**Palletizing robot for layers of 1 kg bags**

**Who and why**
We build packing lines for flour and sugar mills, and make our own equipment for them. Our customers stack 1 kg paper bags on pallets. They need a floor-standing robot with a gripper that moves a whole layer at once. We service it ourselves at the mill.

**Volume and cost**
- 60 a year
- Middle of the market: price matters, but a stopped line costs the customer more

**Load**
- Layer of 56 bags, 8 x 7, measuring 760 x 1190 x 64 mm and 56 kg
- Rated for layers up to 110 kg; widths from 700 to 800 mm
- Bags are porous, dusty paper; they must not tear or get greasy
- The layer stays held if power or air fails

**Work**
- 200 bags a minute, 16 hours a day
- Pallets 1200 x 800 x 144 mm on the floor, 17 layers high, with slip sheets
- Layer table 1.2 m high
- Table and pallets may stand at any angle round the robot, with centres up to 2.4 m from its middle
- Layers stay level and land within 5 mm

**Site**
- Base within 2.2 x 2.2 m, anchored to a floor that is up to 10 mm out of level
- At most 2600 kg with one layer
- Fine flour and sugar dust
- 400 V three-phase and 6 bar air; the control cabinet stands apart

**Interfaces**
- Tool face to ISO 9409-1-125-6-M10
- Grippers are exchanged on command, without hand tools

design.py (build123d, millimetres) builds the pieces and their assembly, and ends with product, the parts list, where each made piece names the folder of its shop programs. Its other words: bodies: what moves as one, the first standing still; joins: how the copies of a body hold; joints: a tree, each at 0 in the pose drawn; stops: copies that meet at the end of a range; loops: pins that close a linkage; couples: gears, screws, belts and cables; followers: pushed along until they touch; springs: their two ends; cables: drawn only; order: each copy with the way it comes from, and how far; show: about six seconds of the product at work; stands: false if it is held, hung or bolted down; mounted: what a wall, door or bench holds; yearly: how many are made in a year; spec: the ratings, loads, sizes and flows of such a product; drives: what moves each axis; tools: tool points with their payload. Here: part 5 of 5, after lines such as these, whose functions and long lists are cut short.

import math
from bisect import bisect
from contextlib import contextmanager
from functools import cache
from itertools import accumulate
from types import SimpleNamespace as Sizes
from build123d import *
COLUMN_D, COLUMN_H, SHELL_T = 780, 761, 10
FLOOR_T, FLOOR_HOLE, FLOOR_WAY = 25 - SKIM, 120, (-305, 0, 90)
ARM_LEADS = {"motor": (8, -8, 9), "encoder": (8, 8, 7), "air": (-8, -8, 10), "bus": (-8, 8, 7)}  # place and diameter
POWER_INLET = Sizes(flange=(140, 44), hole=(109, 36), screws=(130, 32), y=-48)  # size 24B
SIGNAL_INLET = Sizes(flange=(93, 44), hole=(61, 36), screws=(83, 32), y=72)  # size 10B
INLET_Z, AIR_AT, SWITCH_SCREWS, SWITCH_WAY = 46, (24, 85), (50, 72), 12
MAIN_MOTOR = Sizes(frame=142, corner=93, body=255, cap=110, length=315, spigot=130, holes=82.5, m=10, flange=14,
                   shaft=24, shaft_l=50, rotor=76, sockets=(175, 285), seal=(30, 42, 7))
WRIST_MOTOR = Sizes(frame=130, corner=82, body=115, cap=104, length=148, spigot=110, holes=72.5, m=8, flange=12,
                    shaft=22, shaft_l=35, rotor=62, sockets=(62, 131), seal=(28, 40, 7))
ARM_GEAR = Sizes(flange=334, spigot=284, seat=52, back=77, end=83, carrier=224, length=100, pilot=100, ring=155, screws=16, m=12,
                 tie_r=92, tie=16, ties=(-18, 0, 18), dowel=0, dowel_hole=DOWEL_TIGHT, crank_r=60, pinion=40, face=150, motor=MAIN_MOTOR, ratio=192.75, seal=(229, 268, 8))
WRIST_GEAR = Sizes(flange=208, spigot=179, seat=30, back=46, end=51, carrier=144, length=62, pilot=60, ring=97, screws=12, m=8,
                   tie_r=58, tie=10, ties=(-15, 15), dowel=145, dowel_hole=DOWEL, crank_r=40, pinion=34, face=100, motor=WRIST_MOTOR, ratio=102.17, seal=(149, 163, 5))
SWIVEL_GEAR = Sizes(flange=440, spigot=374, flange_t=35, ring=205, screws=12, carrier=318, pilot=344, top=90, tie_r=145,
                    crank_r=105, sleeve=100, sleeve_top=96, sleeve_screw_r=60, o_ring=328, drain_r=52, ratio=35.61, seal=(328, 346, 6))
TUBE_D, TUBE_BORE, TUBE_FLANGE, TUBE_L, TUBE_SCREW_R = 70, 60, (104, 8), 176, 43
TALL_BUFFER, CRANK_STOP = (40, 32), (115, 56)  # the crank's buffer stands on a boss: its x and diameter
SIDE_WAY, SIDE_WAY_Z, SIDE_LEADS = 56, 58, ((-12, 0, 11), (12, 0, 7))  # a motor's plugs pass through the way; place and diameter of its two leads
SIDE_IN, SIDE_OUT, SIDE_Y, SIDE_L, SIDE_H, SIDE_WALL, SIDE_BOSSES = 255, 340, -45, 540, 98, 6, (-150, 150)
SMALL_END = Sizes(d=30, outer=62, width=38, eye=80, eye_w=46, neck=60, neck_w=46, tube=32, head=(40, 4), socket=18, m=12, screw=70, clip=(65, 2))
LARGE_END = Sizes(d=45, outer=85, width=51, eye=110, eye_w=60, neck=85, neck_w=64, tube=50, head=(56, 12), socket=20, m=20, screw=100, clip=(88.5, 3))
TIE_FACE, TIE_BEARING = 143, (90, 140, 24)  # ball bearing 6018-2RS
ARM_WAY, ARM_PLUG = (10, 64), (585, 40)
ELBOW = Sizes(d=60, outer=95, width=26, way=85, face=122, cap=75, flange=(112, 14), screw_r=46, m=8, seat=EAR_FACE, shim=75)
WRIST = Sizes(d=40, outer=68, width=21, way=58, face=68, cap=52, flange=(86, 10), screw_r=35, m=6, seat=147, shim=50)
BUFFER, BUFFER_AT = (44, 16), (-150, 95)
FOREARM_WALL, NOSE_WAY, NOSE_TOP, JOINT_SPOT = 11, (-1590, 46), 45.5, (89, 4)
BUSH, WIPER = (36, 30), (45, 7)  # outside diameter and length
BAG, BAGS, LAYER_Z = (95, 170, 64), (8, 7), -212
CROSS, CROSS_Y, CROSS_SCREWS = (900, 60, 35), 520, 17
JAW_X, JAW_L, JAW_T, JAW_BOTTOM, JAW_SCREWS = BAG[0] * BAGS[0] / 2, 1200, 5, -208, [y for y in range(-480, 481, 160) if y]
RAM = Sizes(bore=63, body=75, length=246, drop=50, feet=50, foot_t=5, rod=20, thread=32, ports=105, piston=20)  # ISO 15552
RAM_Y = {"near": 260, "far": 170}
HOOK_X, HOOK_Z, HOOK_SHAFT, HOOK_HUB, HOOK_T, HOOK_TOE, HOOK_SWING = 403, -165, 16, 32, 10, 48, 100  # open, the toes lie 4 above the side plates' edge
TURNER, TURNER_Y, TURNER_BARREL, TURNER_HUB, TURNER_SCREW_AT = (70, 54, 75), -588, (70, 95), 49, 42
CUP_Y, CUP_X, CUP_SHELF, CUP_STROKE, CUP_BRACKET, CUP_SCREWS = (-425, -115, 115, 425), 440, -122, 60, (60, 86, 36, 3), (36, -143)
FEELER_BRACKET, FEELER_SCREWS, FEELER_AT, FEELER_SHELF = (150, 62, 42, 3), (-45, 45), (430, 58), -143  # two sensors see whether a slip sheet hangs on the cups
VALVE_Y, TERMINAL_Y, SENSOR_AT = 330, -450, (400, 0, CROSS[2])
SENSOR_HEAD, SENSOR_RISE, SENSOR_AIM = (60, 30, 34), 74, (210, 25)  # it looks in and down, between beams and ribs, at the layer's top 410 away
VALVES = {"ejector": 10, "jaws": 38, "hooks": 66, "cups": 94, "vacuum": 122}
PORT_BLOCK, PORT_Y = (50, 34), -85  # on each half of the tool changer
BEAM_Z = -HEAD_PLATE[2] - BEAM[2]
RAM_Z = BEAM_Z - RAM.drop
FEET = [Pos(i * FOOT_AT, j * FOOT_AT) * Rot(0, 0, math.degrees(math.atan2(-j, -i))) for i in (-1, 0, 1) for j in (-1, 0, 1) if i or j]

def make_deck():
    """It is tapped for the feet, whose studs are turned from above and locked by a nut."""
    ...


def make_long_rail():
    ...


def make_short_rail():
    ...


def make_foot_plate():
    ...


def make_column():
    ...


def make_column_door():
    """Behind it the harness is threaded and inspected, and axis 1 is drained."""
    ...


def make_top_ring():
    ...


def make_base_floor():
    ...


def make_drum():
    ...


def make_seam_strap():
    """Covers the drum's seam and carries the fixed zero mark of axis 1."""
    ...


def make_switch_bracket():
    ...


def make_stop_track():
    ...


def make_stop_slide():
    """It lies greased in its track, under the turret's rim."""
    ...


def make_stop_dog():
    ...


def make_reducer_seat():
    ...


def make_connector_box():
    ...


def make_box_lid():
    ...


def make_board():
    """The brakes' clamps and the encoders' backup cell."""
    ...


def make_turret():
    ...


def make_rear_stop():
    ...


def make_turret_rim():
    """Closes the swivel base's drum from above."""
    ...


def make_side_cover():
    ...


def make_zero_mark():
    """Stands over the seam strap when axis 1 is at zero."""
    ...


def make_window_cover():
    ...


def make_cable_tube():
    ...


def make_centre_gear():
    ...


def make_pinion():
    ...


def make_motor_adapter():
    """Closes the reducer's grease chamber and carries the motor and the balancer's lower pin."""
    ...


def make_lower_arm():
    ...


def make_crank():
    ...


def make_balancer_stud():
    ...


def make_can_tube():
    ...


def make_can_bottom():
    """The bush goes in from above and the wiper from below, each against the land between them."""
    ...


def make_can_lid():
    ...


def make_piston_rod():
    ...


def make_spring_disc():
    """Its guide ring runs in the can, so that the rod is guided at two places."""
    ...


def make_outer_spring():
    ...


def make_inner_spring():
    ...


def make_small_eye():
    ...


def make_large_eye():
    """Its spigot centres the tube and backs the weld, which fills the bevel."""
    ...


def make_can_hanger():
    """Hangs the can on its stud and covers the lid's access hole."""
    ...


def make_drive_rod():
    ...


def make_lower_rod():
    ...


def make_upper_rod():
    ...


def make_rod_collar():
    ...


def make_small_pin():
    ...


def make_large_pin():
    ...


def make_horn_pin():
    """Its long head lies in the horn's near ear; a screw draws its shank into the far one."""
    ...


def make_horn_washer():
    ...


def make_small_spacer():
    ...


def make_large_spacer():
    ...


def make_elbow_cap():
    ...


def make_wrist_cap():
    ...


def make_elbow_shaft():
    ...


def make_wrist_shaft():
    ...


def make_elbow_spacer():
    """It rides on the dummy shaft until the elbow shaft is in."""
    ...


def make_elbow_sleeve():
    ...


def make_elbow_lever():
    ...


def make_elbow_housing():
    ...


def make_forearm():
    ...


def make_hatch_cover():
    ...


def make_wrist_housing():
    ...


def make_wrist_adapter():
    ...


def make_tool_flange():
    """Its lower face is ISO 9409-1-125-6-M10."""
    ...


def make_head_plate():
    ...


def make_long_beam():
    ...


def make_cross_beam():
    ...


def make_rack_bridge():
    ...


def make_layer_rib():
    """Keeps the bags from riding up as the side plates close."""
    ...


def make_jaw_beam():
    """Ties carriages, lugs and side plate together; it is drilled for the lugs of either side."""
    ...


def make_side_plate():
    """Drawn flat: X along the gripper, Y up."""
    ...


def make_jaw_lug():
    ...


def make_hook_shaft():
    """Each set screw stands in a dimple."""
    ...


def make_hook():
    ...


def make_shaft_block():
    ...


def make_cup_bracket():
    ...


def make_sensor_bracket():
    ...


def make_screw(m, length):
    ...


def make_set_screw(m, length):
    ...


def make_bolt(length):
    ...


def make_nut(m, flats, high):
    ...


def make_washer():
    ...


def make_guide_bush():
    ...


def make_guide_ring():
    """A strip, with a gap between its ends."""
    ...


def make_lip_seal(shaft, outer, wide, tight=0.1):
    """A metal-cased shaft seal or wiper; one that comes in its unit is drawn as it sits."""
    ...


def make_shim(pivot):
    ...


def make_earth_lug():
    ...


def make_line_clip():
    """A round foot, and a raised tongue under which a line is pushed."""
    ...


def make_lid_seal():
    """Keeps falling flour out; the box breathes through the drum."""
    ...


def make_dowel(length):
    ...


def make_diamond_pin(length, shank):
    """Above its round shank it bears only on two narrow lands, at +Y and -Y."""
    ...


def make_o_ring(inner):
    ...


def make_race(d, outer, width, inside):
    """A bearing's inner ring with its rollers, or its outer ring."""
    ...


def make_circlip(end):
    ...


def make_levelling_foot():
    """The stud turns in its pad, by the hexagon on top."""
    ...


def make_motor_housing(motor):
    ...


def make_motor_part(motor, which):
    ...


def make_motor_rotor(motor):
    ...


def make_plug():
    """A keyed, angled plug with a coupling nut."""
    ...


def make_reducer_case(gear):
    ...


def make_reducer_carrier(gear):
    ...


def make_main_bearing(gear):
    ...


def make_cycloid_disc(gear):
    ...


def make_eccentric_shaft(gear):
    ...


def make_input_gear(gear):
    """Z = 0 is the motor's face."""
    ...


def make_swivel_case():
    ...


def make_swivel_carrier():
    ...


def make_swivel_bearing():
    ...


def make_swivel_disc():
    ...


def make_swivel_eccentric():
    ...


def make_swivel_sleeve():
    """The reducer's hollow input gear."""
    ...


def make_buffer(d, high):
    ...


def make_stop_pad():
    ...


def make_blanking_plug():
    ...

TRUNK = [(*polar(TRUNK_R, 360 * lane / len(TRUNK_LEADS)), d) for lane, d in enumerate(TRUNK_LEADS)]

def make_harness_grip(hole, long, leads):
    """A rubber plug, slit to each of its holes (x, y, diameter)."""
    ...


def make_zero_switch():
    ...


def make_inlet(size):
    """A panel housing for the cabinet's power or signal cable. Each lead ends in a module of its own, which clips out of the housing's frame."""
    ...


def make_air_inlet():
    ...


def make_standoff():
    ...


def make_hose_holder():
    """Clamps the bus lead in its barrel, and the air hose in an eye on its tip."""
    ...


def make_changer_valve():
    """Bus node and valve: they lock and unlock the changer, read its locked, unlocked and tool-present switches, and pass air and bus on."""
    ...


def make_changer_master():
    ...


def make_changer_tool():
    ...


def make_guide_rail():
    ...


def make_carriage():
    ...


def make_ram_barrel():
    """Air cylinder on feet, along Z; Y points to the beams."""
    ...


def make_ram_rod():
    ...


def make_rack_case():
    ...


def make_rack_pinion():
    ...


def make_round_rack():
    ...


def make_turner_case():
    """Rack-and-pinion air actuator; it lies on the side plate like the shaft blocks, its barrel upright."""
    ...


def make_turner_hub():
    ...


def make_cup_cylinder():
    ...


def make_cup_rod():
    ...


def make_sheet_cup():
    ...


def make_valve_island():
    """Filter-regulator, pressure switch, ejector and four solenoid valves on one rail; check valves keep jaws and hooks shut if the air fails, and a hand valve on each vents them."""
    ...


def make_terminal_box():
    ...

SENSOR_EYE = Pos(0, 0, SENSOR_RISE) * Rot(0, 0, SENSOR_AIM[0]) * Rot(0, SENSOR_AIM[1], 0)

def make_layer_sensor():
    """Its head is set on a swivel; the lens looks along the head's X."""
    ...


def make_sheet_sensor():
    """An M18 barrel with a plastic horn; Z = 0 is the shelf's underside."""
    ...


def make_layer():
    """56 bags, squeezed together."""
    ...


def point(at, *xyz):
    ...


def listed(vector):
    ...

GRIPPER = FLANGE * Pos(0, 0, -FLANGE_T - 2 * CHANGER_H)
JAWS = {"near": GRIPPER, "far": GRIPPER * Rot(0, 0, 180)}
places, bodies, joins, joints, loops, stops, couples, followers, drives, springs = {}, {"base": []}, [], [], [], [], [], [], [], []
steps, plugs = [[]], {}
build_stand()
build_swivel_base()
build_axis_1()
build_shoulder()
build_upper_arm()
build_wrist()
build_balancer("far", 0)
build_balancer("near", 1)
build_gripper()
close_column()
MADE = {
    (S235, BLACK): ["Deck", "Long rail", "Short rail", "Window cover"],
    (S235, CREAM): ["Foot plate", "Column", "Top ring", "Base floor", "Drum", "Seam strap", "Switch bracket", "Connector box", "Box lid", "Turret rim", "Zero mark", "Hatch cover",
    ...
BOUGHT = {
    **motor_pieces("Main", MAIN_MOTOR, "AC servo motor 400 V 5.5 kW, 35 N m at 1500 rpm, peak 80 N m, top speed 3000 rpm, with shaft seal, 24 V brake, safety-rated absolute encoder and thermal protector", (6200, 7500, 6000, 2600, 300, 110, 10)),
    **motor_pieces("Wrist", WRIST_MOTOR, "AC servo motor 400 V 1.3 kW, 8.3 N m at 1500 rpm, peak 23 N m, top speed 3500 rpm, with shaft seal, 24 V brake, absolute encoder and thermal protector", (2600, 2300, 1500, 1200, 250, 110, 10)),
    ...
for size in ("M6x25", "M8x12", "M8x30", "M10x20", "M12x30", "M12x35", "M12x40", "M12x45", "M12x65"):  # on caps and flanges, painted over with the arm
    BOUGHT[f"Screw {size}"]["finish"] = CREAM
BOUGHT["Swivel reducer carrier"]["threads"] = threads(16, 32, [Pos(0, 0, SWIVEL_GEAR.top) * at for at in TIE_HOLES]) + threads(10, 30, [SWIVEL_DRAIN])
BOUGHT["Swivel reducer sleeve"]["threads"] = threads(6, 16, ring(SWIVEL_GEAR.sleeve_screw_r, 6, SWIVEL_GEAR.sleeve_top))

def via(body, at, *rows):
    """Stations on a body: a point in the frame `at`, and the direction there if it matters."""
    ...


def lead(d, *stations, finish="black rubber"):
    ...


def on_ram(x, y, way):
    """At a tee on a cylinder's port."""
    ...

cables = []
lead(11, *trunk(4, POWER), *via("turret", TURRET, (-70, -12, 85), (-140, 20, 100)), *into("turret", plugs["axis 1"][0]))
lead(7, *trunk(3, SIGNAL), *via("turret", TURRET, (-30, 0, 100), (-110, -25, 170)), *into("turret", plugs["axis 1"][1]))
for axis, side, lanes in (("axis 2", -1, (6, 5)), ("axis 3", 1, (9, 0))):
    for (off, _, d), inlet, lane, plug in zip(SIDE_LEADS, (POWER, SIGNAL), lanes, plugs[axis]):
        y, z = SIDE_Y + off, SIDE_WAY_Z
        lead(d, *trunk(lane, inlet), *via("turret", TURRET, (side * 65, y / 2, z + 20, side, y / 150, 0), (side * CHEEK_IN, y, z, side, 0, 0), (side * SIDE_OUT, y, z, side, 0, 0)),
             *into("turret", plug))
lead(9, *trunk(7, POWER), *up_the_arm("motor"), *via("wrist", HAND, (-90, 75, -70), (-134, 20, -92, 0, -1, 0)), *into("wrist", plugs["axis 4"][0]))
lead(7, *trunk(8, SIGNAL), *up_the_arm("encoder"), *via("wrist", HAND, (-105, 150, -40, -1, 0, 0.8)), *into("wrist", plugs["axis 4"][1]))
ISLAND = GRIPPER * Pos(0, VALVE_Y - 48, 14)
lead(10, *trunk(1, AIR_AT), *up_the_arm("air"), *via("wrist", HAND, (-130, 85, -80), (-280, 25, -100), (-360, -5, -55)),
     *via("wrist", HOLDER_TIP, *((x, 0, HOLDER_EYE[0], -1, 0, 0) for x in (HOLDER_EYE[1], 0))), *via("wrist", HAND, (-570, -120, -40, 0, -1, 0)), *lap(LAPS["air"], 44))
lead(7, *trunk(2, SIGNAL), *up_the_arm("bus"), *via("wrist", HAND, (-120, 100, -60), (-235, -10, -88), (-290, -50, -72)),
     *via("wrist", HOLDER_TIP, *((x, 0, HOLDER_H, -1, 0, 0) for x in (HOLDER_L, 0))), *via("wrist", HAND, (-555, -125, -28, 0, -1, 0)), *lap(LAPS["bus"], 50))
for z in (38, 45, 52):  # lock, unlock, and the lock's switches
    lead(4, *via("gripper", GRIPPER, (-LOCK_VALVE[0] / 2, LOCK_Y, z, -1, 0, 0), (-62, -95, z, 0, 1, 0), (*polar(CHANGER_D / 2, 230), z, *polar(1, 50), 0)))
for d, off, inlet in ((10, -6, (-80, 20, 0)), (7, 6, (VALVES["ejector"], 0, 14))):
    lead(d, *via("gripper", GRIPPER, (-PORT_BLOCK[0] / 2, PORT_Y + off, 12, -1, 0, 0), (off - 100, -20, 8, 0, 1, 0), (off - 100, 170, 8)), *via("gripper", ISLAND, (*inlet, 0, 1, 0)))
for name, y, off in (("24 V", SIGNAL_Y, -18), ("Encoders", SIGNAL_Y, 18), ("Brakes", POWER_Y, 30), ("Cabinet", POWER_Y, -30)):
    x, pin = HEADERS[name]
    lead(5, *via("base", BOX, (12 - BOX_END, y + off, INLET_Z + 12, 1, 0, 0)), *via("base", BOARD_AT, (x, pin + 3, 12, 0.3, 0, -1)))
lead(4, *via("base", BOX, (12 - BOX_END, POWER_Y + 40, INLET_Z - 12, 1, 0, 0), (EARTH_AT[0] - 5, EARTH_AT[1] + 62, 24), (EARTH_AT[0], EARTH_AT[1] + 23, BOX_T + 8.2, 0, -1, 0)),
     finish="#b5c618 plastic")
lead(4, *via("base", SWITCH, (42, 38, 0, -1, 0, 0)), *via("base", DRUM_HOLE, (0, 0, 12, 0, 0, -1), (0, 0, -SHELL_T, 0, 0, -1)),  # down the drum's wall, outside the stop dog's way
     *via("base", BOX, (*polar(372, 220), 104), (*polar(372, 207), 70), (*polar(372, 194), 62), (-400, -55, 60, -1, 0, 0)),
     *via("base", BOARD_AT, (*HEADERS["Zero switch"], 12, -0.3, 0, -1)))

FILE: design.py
lead(6, *via("gripper", ISLAND, (10, 0, -12, 0, -1, 0)), *via("gripper", GRIPPER, (-100, 170, 6), (-125, 0, 6), (-125, -200, 6), (-100, TERMINAL_Y + 45, 15, 0, -1, 0)))
SENSOR = GRIPPER * Pos(SENSOR_AT[0], CROSS_Y, BEAM_Z)
lead(4, *via("gripper", SENSOR * SENSOR_EYE, (-SENSOR_HEAD[0] / 2, 0, 0, -1, 0, 0)), *via("gripper", SENSOR, (60, 130, 30), (15, 75, 8), (-60, 20, 14), (-190, -40, 20)),
     *via("gripper", GRIPPER, (192, 300, -14), (192, -250, -14), (70, TERMINAL_Y + 45, 15, 0, -1, 0)))
NEAR, FAR = RAM_Y.values()
for x, high, port in ((-RAM.ports, -28, 12), (RAM.ports, -16, -6)):  # to close the jaws, and to open them: from the valve, and from one cylinder to the next
    lead(8, *via("gripper", ISLAND, (VALVES["jaws"], 0, port, 0, -1, 0)), *via("gripper", GRIPPER, (x / 2 + 10, 215, 12 + port)), *on_ram(x, FAR, -1))
    lead(8, *on_ram(x, FAR - 12, 1), *via("gripper", GRIPPER, (x, 120, -34, 0, -1, 0), (x, -120, -34, 0, -1, 0)), *on_ram(x, 12 - FAR, -1))
    for side in (-1, 1):
        lead(8, *on_ram(x, side * (FAR + 12), 1), *via("gripper", GRIPPER, (0, side * (FAR + NEAR) / 2, high)), *on_ram(-x, side * NEAR, -1))
lead(4, *via("gripper", GRIPPER, (20, -NEAR - RAM.body / 2, RAM_Z + 20, 0, -1, 0), (20, -350, -30), (20, TERMINAL_Y + 45, 15, 0, -1, 0)))  # the jaws' switches
for (name, at), side in zip(JAWS.items(), (1, -1)):
    jaw = f"{name} jaw"
    for valve, z, bow in (("cups", 122, 120), ("vacuum", 30, 85)):  # air to lower the cups and vacuum to them, from one cylinder to the next
        lead(7, *via("gripper", ISLAND, (VALVES[valve] + 5 * side, 70, 28, 0, 0, 1)), *via("gripper", GRIPPER, (side * 250, 370, bow, side, 0, 0)),
             *via(jaw, at, (CUP_X - 17, side * CUP_Y[-1], CUP_SHELF + z - 10, 1, 0, -0.6)))
        for a, b in zip(CUP_Y, CUP_Y[1:]):
            lead(6, *via(jaw, at * Pos(CUP_X, 0, CUP_SHELF + z - 10), (0, a + 17, 0, 0, 1, 0), (14, (a + b) / 2, -8), (0, b - 17, 0, 0, 1, 0)))
    for z, port in ((45, 15), (100, 30)):  # the hooks' actuator
        lead(4, *via("gripper", ISLAND, (VALVES["hooks"] + 5 * side, port, 28, 0, 0, 1)), *via("gripper", GRIPPER, (side * 190, 300, 80), (side * 250, 330 - 170 * (side > 0), -20)),
             *via(jaw, at, (JAW_X - 90, -400, z / 8 - 85), (CUP_X - 20, -468, z / 8 - 100, 1, 0, 0), (CUP_X + 65, -525, HOOK_Z + z, 0, -1, 0),
                  (JAW_X + JAW_T + (TURNER[2] + TURNER_BARREL[0]) / 2, TURNER_Y, HOOK_Z + z, -1, 0, 0)))
    for way in (-1, 1):  # the sheet sensors
        lead(4, *via(jaw, at, (FEELER_AT[0], way * FEELER_AT[1], FEELER_SHELF + 22, 0, 0, 1), (JAW_X, way * 30 - side * 50, -45 + 4 * way)),
             *via("gripper", GRIPPER, (side * (250 + 6 * way), -230, -8), (side * 205, TERMINAL_Y + 25 + 8 * way, 36), (side * 110 - 20, TERMINAL_Y + 20 + 8 * way, 40, -side, 0, 0)))
    barrel_top = HOOK_Z + TURNER[1] / 2 + TURNER_BARREL[1]  # the hooks' switches
    lead(4, *via(jaw, at, (JAW_X + JAW_T + TURNER[2] / 2, TURNER_Y, barrel_top, 0, 0, 1), (JAW_X - 10, TURNER_Y + 20, barrel_top + 40)),
         *via("gripper", GRIPPER, *([(230, -540, 95)] if side > 0 else [(-250, 500, -20), (-200, 380, -14, 0, -1, 0), (-200, -330, -14, 0, -1, 0), (-185, TERMINAL_Y, 15)]),
              (side * 110 - 20, TERMINAL_Y, 20, -side, 0, 0)))
lead(8, *via("gripper", GRIPPER, (PORT_BLOCK[0] / 2, PORT_Y, 12, 1, 0, 0), (160, -120, 16), (220, -225, 88), (285, -350, 88), (365, -490, 35)),
     *via("near jaw", GRIPPER, (CUP_X - 15, CUP_Y[0] - 80, CUP_SHELF + 105), (CUP_X, CUP_Y[0] - 17, CUP_SHELF + 85, 0, 1, 0)))  # the switch that says that the cups are up


def copies(piece, shape):
    return [at * shape for at in places[piece]]


if __name__ == "__main__":
    assembly = Compound(children=[
        *copies("Deck", make_deck()),  # Deck
        *copies("Long rail", make_long_rail()),  # Long rail
        *copies("Short rail", make_short_rail()),  # Short rail
        *copies("Levelling foot", make_levelling_foot()),  # Levelling foot
        *copies("Nut M24", make_nut(24, 36, 21.5)),  # Nut M24
        *copies("Foot plate", make_foot_plate()),  # Foot plate
        *copies("Column", make_column()),  # Column
        *copies("Column door", make_column_door()),  # Column door
        *copies("Top ring", make_top_ring()),  # Top ring
        *copies("Base floor", make_base_floor()),  # Base floor
        *copies("Drum", make_drum()),  # Drum
        *copies("Seam strap", make_seam_strap()),  # Seam strap
        *copies("Switch bracket", make_switch_bracket()),  # Switch bracket
        *copies("Connector box", make_connector_box()),  # Connector box
        *copies("Stop track", make_stop_track()),  # Stop track
        *copies("Stop slide", make_stop_slide()),  # Stop slide
        *copies("Bolt M20x45", make_bolt(45)),  # Bolt M20x45
        *copies("Dowel 10x40", make_dowel(40)),  # Dowel 10x40
        *copies("Diamond pin 10x40", make_diamond_pin(40, 18)),  # Diamond pin 10x40
        *copies("Base grip", make_harness_grip(FLOOR_WAY[2], FLOOR_T, [(-x, y, d) for x, y, d in TRUNK])),  # Base grip
        *copies("Grommet 4", make_harness_grip(SWITCH_WAY, SHELL_T + 2, [(0, 0, 4)])),  # Grommet 4
        *copies("Reducer seat", make_reducer_seat()),  # Reducer seat
        *copies("Zero switch", make_zero_switch()),  # Zero switch
        *copies("Cable inlet", make_inlet(POWER_INLET)),  # Cable inlet
        *copies("Signal inlet", make_inlet(SIGNAL_INLET)),  # Signal inlet
        *copies("Air inlet", make_air_inlet()),  # Air inlet
        *copies("Nut M16", make_nut(16, 24, 8)),  # Nut M16
        *copies("Nut M6", make_nut(6, 10, 5.2)),  # Nut M6
        *copies("Earth lug", make_earth_lug()),  # Earth lug
        *copies("Standoff", make_standoff()),  # Standoff
        *copies("Board", make_board()),  # Board
        *copies("Box lid", make_box_lid()),  # Box lid
        *copies("Lid seal", make_lid_seal()),  # Lid seal
        *copies("Swivel reducer case", make_swivel_case()),  # Swivel reducer case
        *copies("Swivel reducer carrier", make_swivel_carrier()),  # Swivel reducer carrier
        *copies("Swivel reducer sleeve", make_swivel_sleeve()),  # Swivel reducer sleeve
        *copies("Swivel reducer main bearing", make_swivel_bearing()),  # Swivel reducer main bearing
        *copies("Swivel reducer seal", make_lip_seal(*SWIVEL_GEAR.seal, tight=0)),  # Swivel reducer seal
        *copies("Swivel reducer disc", make_swivel_disc()),  # Swivel reducer disc
        *copies("Swivel reducer eccentric", make_swivel_eccentric()),  # Swivel reducer eccentric
        *copies("Centre gear", make_centre_gear()),  # Centre gear
        *copies("Turret", make_turret()),  # Turret
        *copies("Turret rim", make_turret_rim()),  # Turret rim
        *copies("Stop dog", make_stop_dog()),  # Stop dog
        *copies("O-ring 328", make_o_ring(328)),  # O-ring 328
        *copies("Cable tube", make_cable_tube()),  # Cable tube
        *copies("O-ring 66", make_o_ring(66)),  # O-ring 66
        *copies("Tube grip", make_harness_grip(TUBE_BORE, 20, TRUNK)),  # Tube grip
        *copies("Grease plug", make_set_screw(10, 12)),  # Grease plug
        *copies("Main motor housing", make_motor_housing(MAIN_MOTOR)),  # Main motor housing
        *copies("Main motor stator", make_motor_part(MAIN_MOTOR, "stator")),  # Main motor stator
        *copies("Main motor brake", make_motor_part(MAIN_MOTOR, "brake")),  # Main motor brake
        *copies("Main motor encoder", make_motor_part(MAIN_MOTOR, "encoder")),  # Main motor encoder
        *copies("Main motor bearing", make_motor_part(MAIN_MOTOR, "bearing")),  # Main motor bearing
        *copies("Main motor seal", make_lip_seal(*MAIN_MOTOR.seal, tight=0)),  # Main motor seal
        *copies("Main motor rotor", make_motor_rotor(MAIN_MOTOR)),  # Main motor rotor
        *copies("O-ring 133", make_o_ring(133)),  # O-ring 133
        *copies("Pinion", make_pinion()),  # Pinion
        *copies("Set screw M6x8", make_set_screw(6, 8)),  # Set screw M6x8
        *copies("Motor plug", make_plug()),  # Motor plug
        *copies("Window cover", make_window_cover()),  # Window cover
        *copies("Stop pad", make_stop_pad()),  # Stop pad
        *copies("Rear stop", make_rear_stop()),  # Rear stop
        *copies("Tall buffer", make_buffer(*TALL_BUFFER)),  # Tall buffer
        *copies("Zero mark", make_zero_mark()),  # Zero mark
        *copies("Side cover", make_side_cover()),  # Side cover
        *copies("Side grip", make_harness_grip(SIDE_WAY, SIDE_WALL + 2, SIDE_LEADS)),  # Side grip
        *copies("Lower arm", make_lower_arm()),  # Lower arm
        *copies("Tie bearing outer ring", make_race(*TIE_BEARING, False)),  # Tie bearing outer ring
        *copies("Tie bearing inner ring", make_race(*TIE_BEARING, True)),  # Tie bearing inner ring
        *copies("Blanking plug", make_blanking_plug()),  # Blanking plug
        *copies("Arm grip", make_harness_grip(ARM_WAY[1], 26, ARM_LEADS.values())),  # Arm grip
        *copies("Crank", make_crank()),  # Crank
        *copies("Balancer stud", make_balancer_stud()),  # Balancer stud
        *copies("Main reducer case", make_reducer_case(ARM_GEAR)),  # Main reducer case
        *copies("Main reducer carrier", make_reducer_carrier(ARM_GEAR)),  # Main reducer carrier
        *copies("Main reducer main bearing", make_main_bearing(ARM_GEAR)),  # Main reducer main bearing
        *copies("Main reducer seal", make_lip_seal(*ARM_GEAR.seal, tight=0)),  # Main reducer seal
        *copies("Main reducer disc", make_cycloid_disc(ARM_GEAR)),  # Main reducer disc
        *copies("Main reducer eccentric", make_eccentric_shaft(ARM_GEAR)),  # Main reducer eccentric
        *copies("O-ring 270", make_o_ring(270)),  # O-ring 270
        *copies("Motor adapter", make_motor_adapter()),  # Motor adapter
        *copies("Main reducer input gear", make_input_gear(ARM_GEAR)),  # Main reducer input gear
        *copies("Elbow housing", make_elbow_housing()),  # Elbow housing
        *copies("Buffer", make_buffer(*BUFFER)),  # Buffer
        *copies("Elbow lever", make_elbow_lever()),  # Elbow lever
        *copies("Elbow bearing outer ring", make_race(ELBOW.d, ELBOW.outer, ELBOW.width, False)),  # Elbow bearing outer ring
        *copies("Elbow bearing inner ring", make_race(ELBOW.d, ELBOW.outer, ELBOW.width, True)),  # Elbow bearing inner ring
        *copies("Elbow sleeve", make_elbow_sleeve()),  # Elbow sleeve
        *copies("Elbow spacer", make_elbow_spacer()),  # Elbow spacer
        *copies("Elbow shaft", make_elbow_shaft()),  # Elbow shaft
        *copies("Elbow shim", make_shim(ELBOW)),  # Elbow shim
        *copies("Elbow cap", make_elbow_cap()),  # Elbow cap
        *copies("Dowel 10x20", make_dowel(20)),  # Dowel 10x20
        *copies("Diamond pin 10x20", make_diamond_pin(20, 10)),  # Diamond pin 10x20
        *copies("Forearm", make_forearm()),  # Forearm
        *copies("Wrist bearing outer ring", make_race(WRIST.d, WRIST.outer, WRIST.width, False)),  # Wrist bearing outer ring
        *copies("Wrist bearing inner ring", make_race(WRIST.d, WRIST.outer, WRIST.width, True)),  # Wrist bearing inner ring
        *copies("Nose grip", make_harness_grip(NOSE_WAY[1], FOREARM_WALL + 4, [(-x, -y, d) for x, y, d in ARM_LEADS.values()])),  # Nose grip
        *copies("Hatch cover", make_hatch_cover()),  # Hatch cover
        *copies("Line clip", make_line_clip()),  # Line clip
        *copies("Washer M12", make_washer()),  # Washer M12
        *copies("Lower rod", make_lower_rod()),  # Lower rod
        *copies("Small eye", make_small_eye()),  # Small eye
        *copies("Small end bearing outer ring", make_race(SMALL_END.d, SMALL_END.outer, SMALL_END.width, False)),  # Small end bearing outer ring
        *copies("Small end bearing inner ring", make_race(SMALL_END.d, SMALL_END.outer, SMALL_END.width, True)),  # Small end bearing inner ring
        *copies("Small circlip", make_circlip(SMALL_END)),  # Small circlip
        *copies("Small spacer", make_small_spacer()),  # Small spacer
        *copies("Small pin", make_small_pin()),  # Small pin
        *copies("Drive rod", make_drive_rod()),  # Drive rod
        *copies("Large eye", make_large_eye()),  # Large eye
        *copies("Large end bearing outer ring", make_race(LARGE_END.d, LARGE_END.outer, LARGE_END.width, False)),  # Large end bearing outer ring
        *copies("Large end bearing inner ring", make_race(LARGE_END.d, LARGE_END.outer, LARGE_END.width, True)),  # Large end bearing inner ring
        *copies("Large circlip", make_circlip(LARGE_END)),  # Large circlip
        *copies("Large spacer", make_large_spacer()),  # Large spacer
        *copies("Large pin", make_large_pin()),  # Large pin
        *copies("Wrist housing", make_wrist_housing()),  # Wrist housing
        *copies("Tool flange", make_tool_flange()),  # Tool flange
        *copies("Wrist reducer case", make_reducer_case(WRIST_GEAR)),  # Wrist reducer case
        *copies("Wrist reducer carrier", make_reducer_carrier(WRIST_GEAR)),  # Wrist reducer carrier
        *copies("Wrist reducer main bearing", make_main_bearing(WRIST_GEAR)),  # Wrist reducer main bearing
        *copies("Wrist reducer seal", make_lip_seal(*WRIST_GEAR.seal, tight=0)),  # Wrist reducer seal
        *copies("Wrist reducer disc", make_cycloid_disc(WRIST_GEAR)),  # Wrist reducer disc
        *copies("Wrist reducer eccentric", make_eccentric_shaft(WRIST_GEAR)),  # Wrist reducer eccentric
        *copies("O-ring 165", make_o_ring(165)),  # O-ring 165
        *copies("Wrist adapter", make_wrist_adapter()),  # Wrist adapter
        *copies("Wrist motor housing", make_motor_housing(WRIST_MOTOR)),  # Wrist motor housing
        *copies("Wrist motor stator", make_motor_part(WRIST_MOTOR, "stator")),  # Wrist motor stator
        *copies("Wrist motor brake", make_motor_part(WRIST_MOTOR, "brake")),  # Wrist motor brake
        *copies("Wrist motor encoder", make_motor_part(WRIST_MOTOR, "encoder")),  # Wrist motor encoder
        *copies("Wrist motor bearing", make_motor_part(WRIST_MOTOR, "bearing")),  # Wrist motor bearing
        *copies("Wrist motor seal", make_lip_seal(*WRIST_MOTOR.seal, tight=0)),  # Wrist motor seal
        *copies("Wrist motor rotor", make_motor_rotor(WRIST_MOTOR)),  # Wrist motor rotor
        *copies("O-ring 113", make_o_ring(113)),  # O-ring 113
        *copies("Wrist reducer input gear", make_input_gear(WRIST_GEAR)),  # Wrist reducer input gear
        *copies("Hose holder", make_hose_holder()),  # Hose holder
        *copies("Wrist shaft", make_wrist_shaft()),  # Wrist shaft
        *copies("Wrist shim", make_shim(WRIST)),  # Wrist shim
        *copies("Wrist cap", make_wrist_cap()),  # Wrist cap
        *copies("Upper rod", make_upper_rod()),  # Upper rod
        *copies("Rod collar", make_rod_collar()),  # Rod collar
        *copies("Horn pin", make_horn_pin()),  # Horn pin
        *copies("Horn washer", make_horn_washer()),  # Horn washer
        *copies("Changer master", make_changer_master()),  # Changer master
        *copies("Changer valve", make_changer_valve()),  # Changer valve
        *copies("Can bottom", make_can_bottom()),  # Can bottom
        *copies("Can tube", make_can_tube()),  # Can tube
        *copies("Guide bush", make_guide_bush()),  # Guide bush
        *copies("Rod wiper", make_lip_seal(SMALL_END.tube, *WIPER)),  # Rod wiper
        *copies("Piston rod", make_piston_rod()),  # Piston rod
        *copies("Outer spring", make_outer_spring()),  # Outer spring
        *copies("Inner spring", make_inner_spring()),  # Inner spring
        *copies("Spring disc", make_spring_disc()),  # Spring disc
        *copies("Guide ring", make_guide_ring()),  # Guide ring
        *copies("Can lid", make_can_lid()),  # Can lid
        *copies("Can hanger", make_can_hanger()),  # Can hanger
        *copies("Head plate", make_head_plate()),  # Head plate
        *copies("Changer tool", make_changer_tool()),  # Changer tool
        *copies("Long beam", make_long_beam()),  # Long beam
        *copies("Cross beam", make_cross_beam()),  # Cross beam
        *copies("Layer rib", make_layer_rib()),  # Layer rib
        *copies("Layer sensor", make_layer_sensor()),  # Layer sensor
        *copies("Valve island", make_valve_island()),  # Valve island
        *copies("Terminal box", make_terminal_box()),  # Terminal box
        *copies("Rack bridge", make_rack_bridge()),  # Rack bridge
        *copies("Round rack", make_round_rack()),  # Round rack
        *copies("Rack case", make_rack_case()),  # Rack case
        *copies("Rack pinion", make_rack_pinion()),  # Rack pinion
        *copies("Jaw lug", make_jaw_lug()),  # Jaw lug
        *copies("Rod nut", make_nut(16, 24, 8)),  # Rod nut
        *copies("Guide rail", make_guide_rail()),  # Guide rail
        *copies("Carriage", make_carriage()),  # Carriage
        *copies("Ram barrel", make_ram_barrel()),  # Ram barrel
        *copies("Ram rod", make_ram_rod()),  # Ram rod
        *copies("Jaw beam", make_jaw_beam()),  # Jaw beam
        *copies("Side plate", make_side_plate()),  # Side plate
        *copies("Hook shaft", make_hook_shaft()),  # Hook shaft
        *copies("Hook", make_hook()),  # Hook
        *copies("Set screw M6x12", make_set_screw(6, 12)),  # Set screw M6x12
        *copies("Shaft block", make_shaft_block()),  # Shaft block
        *copies("Turner case", make_turner_case()),  # Turner case
        *copies("Turner hub", make_turner_hub()),  # Turner hub
        *copies("Sensor bracket", make_sensor_bracket()),  # Sensor bracket
        *copies("Sheet sensor", make_sheet_sensor()),  # Sheet sensor
        *copies("Nut M18", make_nut(18, 24, 4)),  # Nut M18
        *copies("Cup bracket", make_cup_bracket()),  # Cup bracket
        *copies("Cup cylinder", make_cup_cylinder()),  # Cup cylinder
        *copies("Cup rod", make_cup_rod()),  # Cup rod
        *copies("Nut M22", make_nut(22, 30, 10)),  # Nut M22
        *copies("Sheet cup", make_sheet_cup()),  # Sheet cup
        *copies("Layer of bags", make_layer()),  # Layer of bags
        *copies("Screw M3x6", make_screw(3, 6)),  # Screw M3x6
        *copies("Screw M4x10", make_screw(4, 10)),  # Screw M4x10
        *copies("Screw M5x8", make_screw(5, 8)),  # Screw M5x8
        *copies("Screw M5x10", make_screw(5, 10)),  # Screw M5x10
        *copies("Screw M5x12", make_screw(5, 12)),  # Screw M5x12
        *copies("Screw M5x20", make_screw(5, 20)),  # Screw M5x20
        *copies("Screw M5x25", make_screw(5, 25)),  # Screw M5x25
        *copies("Screw M5x35", make_screw(5, 35)),  # Screw M5x35
        *copies("Screw M5x50", make_screw(5, 50)),  # Screw M5x50
        *copies("Screw M5x80", make_screw(5, 80)),  # Screw M5x80
        *copies("Screw M6x12", make_screw(6, 12)),  # Screw M6x12
        *copies("Screw M6x16", make_screw(6, 16)),  # Screw M6x16
        *copies("Screw M6x20", make_screw(6, 20)),  # Screw M6x20
        *copies("Screw M6x25", make_screw(6, 25)),  # Screw M6x25
        *copies("Screw M6x35", make_screw(6, 35)),  # Screw M6x35
        *copies("Screw M8x12", make_screw(8, 12)),  # Screw M8x12
        *copies("Screw M8x20", make_screw(8, 20)),  # Screw M8x20
        *copies("Screw M8x25", make_screw(8, 25)),  # Screw M8x25
        *copies("Screw M8x30", make_screw(8, 30)),  # Screw M8x30
        *copies("Screw M8x35", make_screw(8, 35)),  # Screw M8x35
        *copies("Screw M8x40", make_screw(8, 40)),  # Screw M8x40
        *copies("Screw M8x45", make_screw(8, 45)),  # Screw M8x45
        *copies("Screw M8x50", make_screw(8, 50)),  # Screw M8x50
        *copies("Screw M8x55", make_screw(8, 55)),  # Screw M8x55
        *copies("Screw M8x65", make_screw(8, 65)),  # Screw M8x65
        *copies("Screw M8x100", make_screw(8, 100)),  # Screw M8x100
        *copies("Screw M10x20", make_screw(10, 20)),  # Screw M10x20
        *copies("Screw M10x25", make_screw(10, 25)),  # Screw M10x25
        *copies("Screw M10x30", make_screw(10, 30)),  # Screw M10x30
        *copies("Screw M10x35", make_screw(10, 35)),  # Screw M10x35
        *copies("Screw M10x65", make_screw(10, 65)),  # Screw M10x65
        *copies("Screw M12x30", make_screw(12, 30)),  # Screw M12x30
        *copies("Screw M12x35", make_screw(12, 35)),  # Screw M12x35
        *copies("Screw M12x40", make_screw(12, 40)),  # Screw M12x40
        *copies("Screw M12x45", make_screw(12, 45)),  # Screw M12x45
        *copies("Screw M12x65", make_screw(12, 65)),  # Screw M12x65
        *copies("Screw M12x70", make_screw(12, 70)),  # Screw M12x70
        *copies("Screw M16x45", make_screw(16, 45)),  # Screw M16x45
        *copies("Screw M16x50", make_screw(16, 50)),  # Screw M16x50
        *copies("Screw M16x60", make_screw(16, 60)),  # Screw M16x60
        *copies("Screw M16x70", make_screw(16, 70)),  # Screw M16x70
        *copies("Screw M16x80", make_screw(16, 80)),  # Screw M16x80
        *copies("Screw M16x110", make_screw(16, 110)),  # Screw M16x110
        *copies("Screw M20x100", make_screw(20, 100)),  # Screw M20x100
    ])

product = {
    "name": "Four-axis palletizing robot with layer gripper",
    "yearly": 60,
    "pieces": {**{piece: {"folder": piece.lower().replace(" ", "_"), "material": material, "finish": finish} for (material, finish), pieces in MADE.items() for piece in pieces}, **BOUGHT},
    "bodies": bodies,
    "joins": joins,
    "joints": joints,
    "loops": loops,
    "stops": stops,
    "couples": couples,
    "followers": followers,
    "springs": springs,
    "drives": drives,
    "cables": cables,
    "order": steps[0],
    # Gripper and tool changer weigh 95 kg, so the flange carries 205 with the rated load.
    "tools": [{"on": "Head plate-1", "at": listed(point(GRIPPER, 0, 0, LAYER_Z + BAG[2] / 2)), "payload_kg": 110}],
    "stands": False,
    "mounted": [f"Levelling foot-{k + 1}" for k in range(len(FEET))],
    "spec": {"grams": 2300000},
    "show": [
        {"move": {"axis 1": -50, "axis 2": -18, "axis 3": 12}, "seconds": 1.2},
        {"move": {"axis 1": -100, "axis 4": 90, "axis 2": 20, "axis 3": -28}, "seconds": 1.6},
        {"move": {"near hooks": HOOK_SWING, "far hooks": HOOK_SWING}, "seconds": 0.6},
        {"move": {"axis 3": -30}, "seconds": 0.3},
        {"move": {"near jaw": 40}, "seconds": 0.4},
        {"move": {"axis 1": 0, "axis 2": 0, "axis 3": -1, "axis 4": 0}, "seconds": 2},
        {"move": {"near jaw": 0}, "seconds": 0.4},
        {"move": {"axis 3": 0}, "seconds": 0.2},
        {"move": {"near hooks": 0, "far hooks": 0}, "seconds": 0.6},
    ],
}
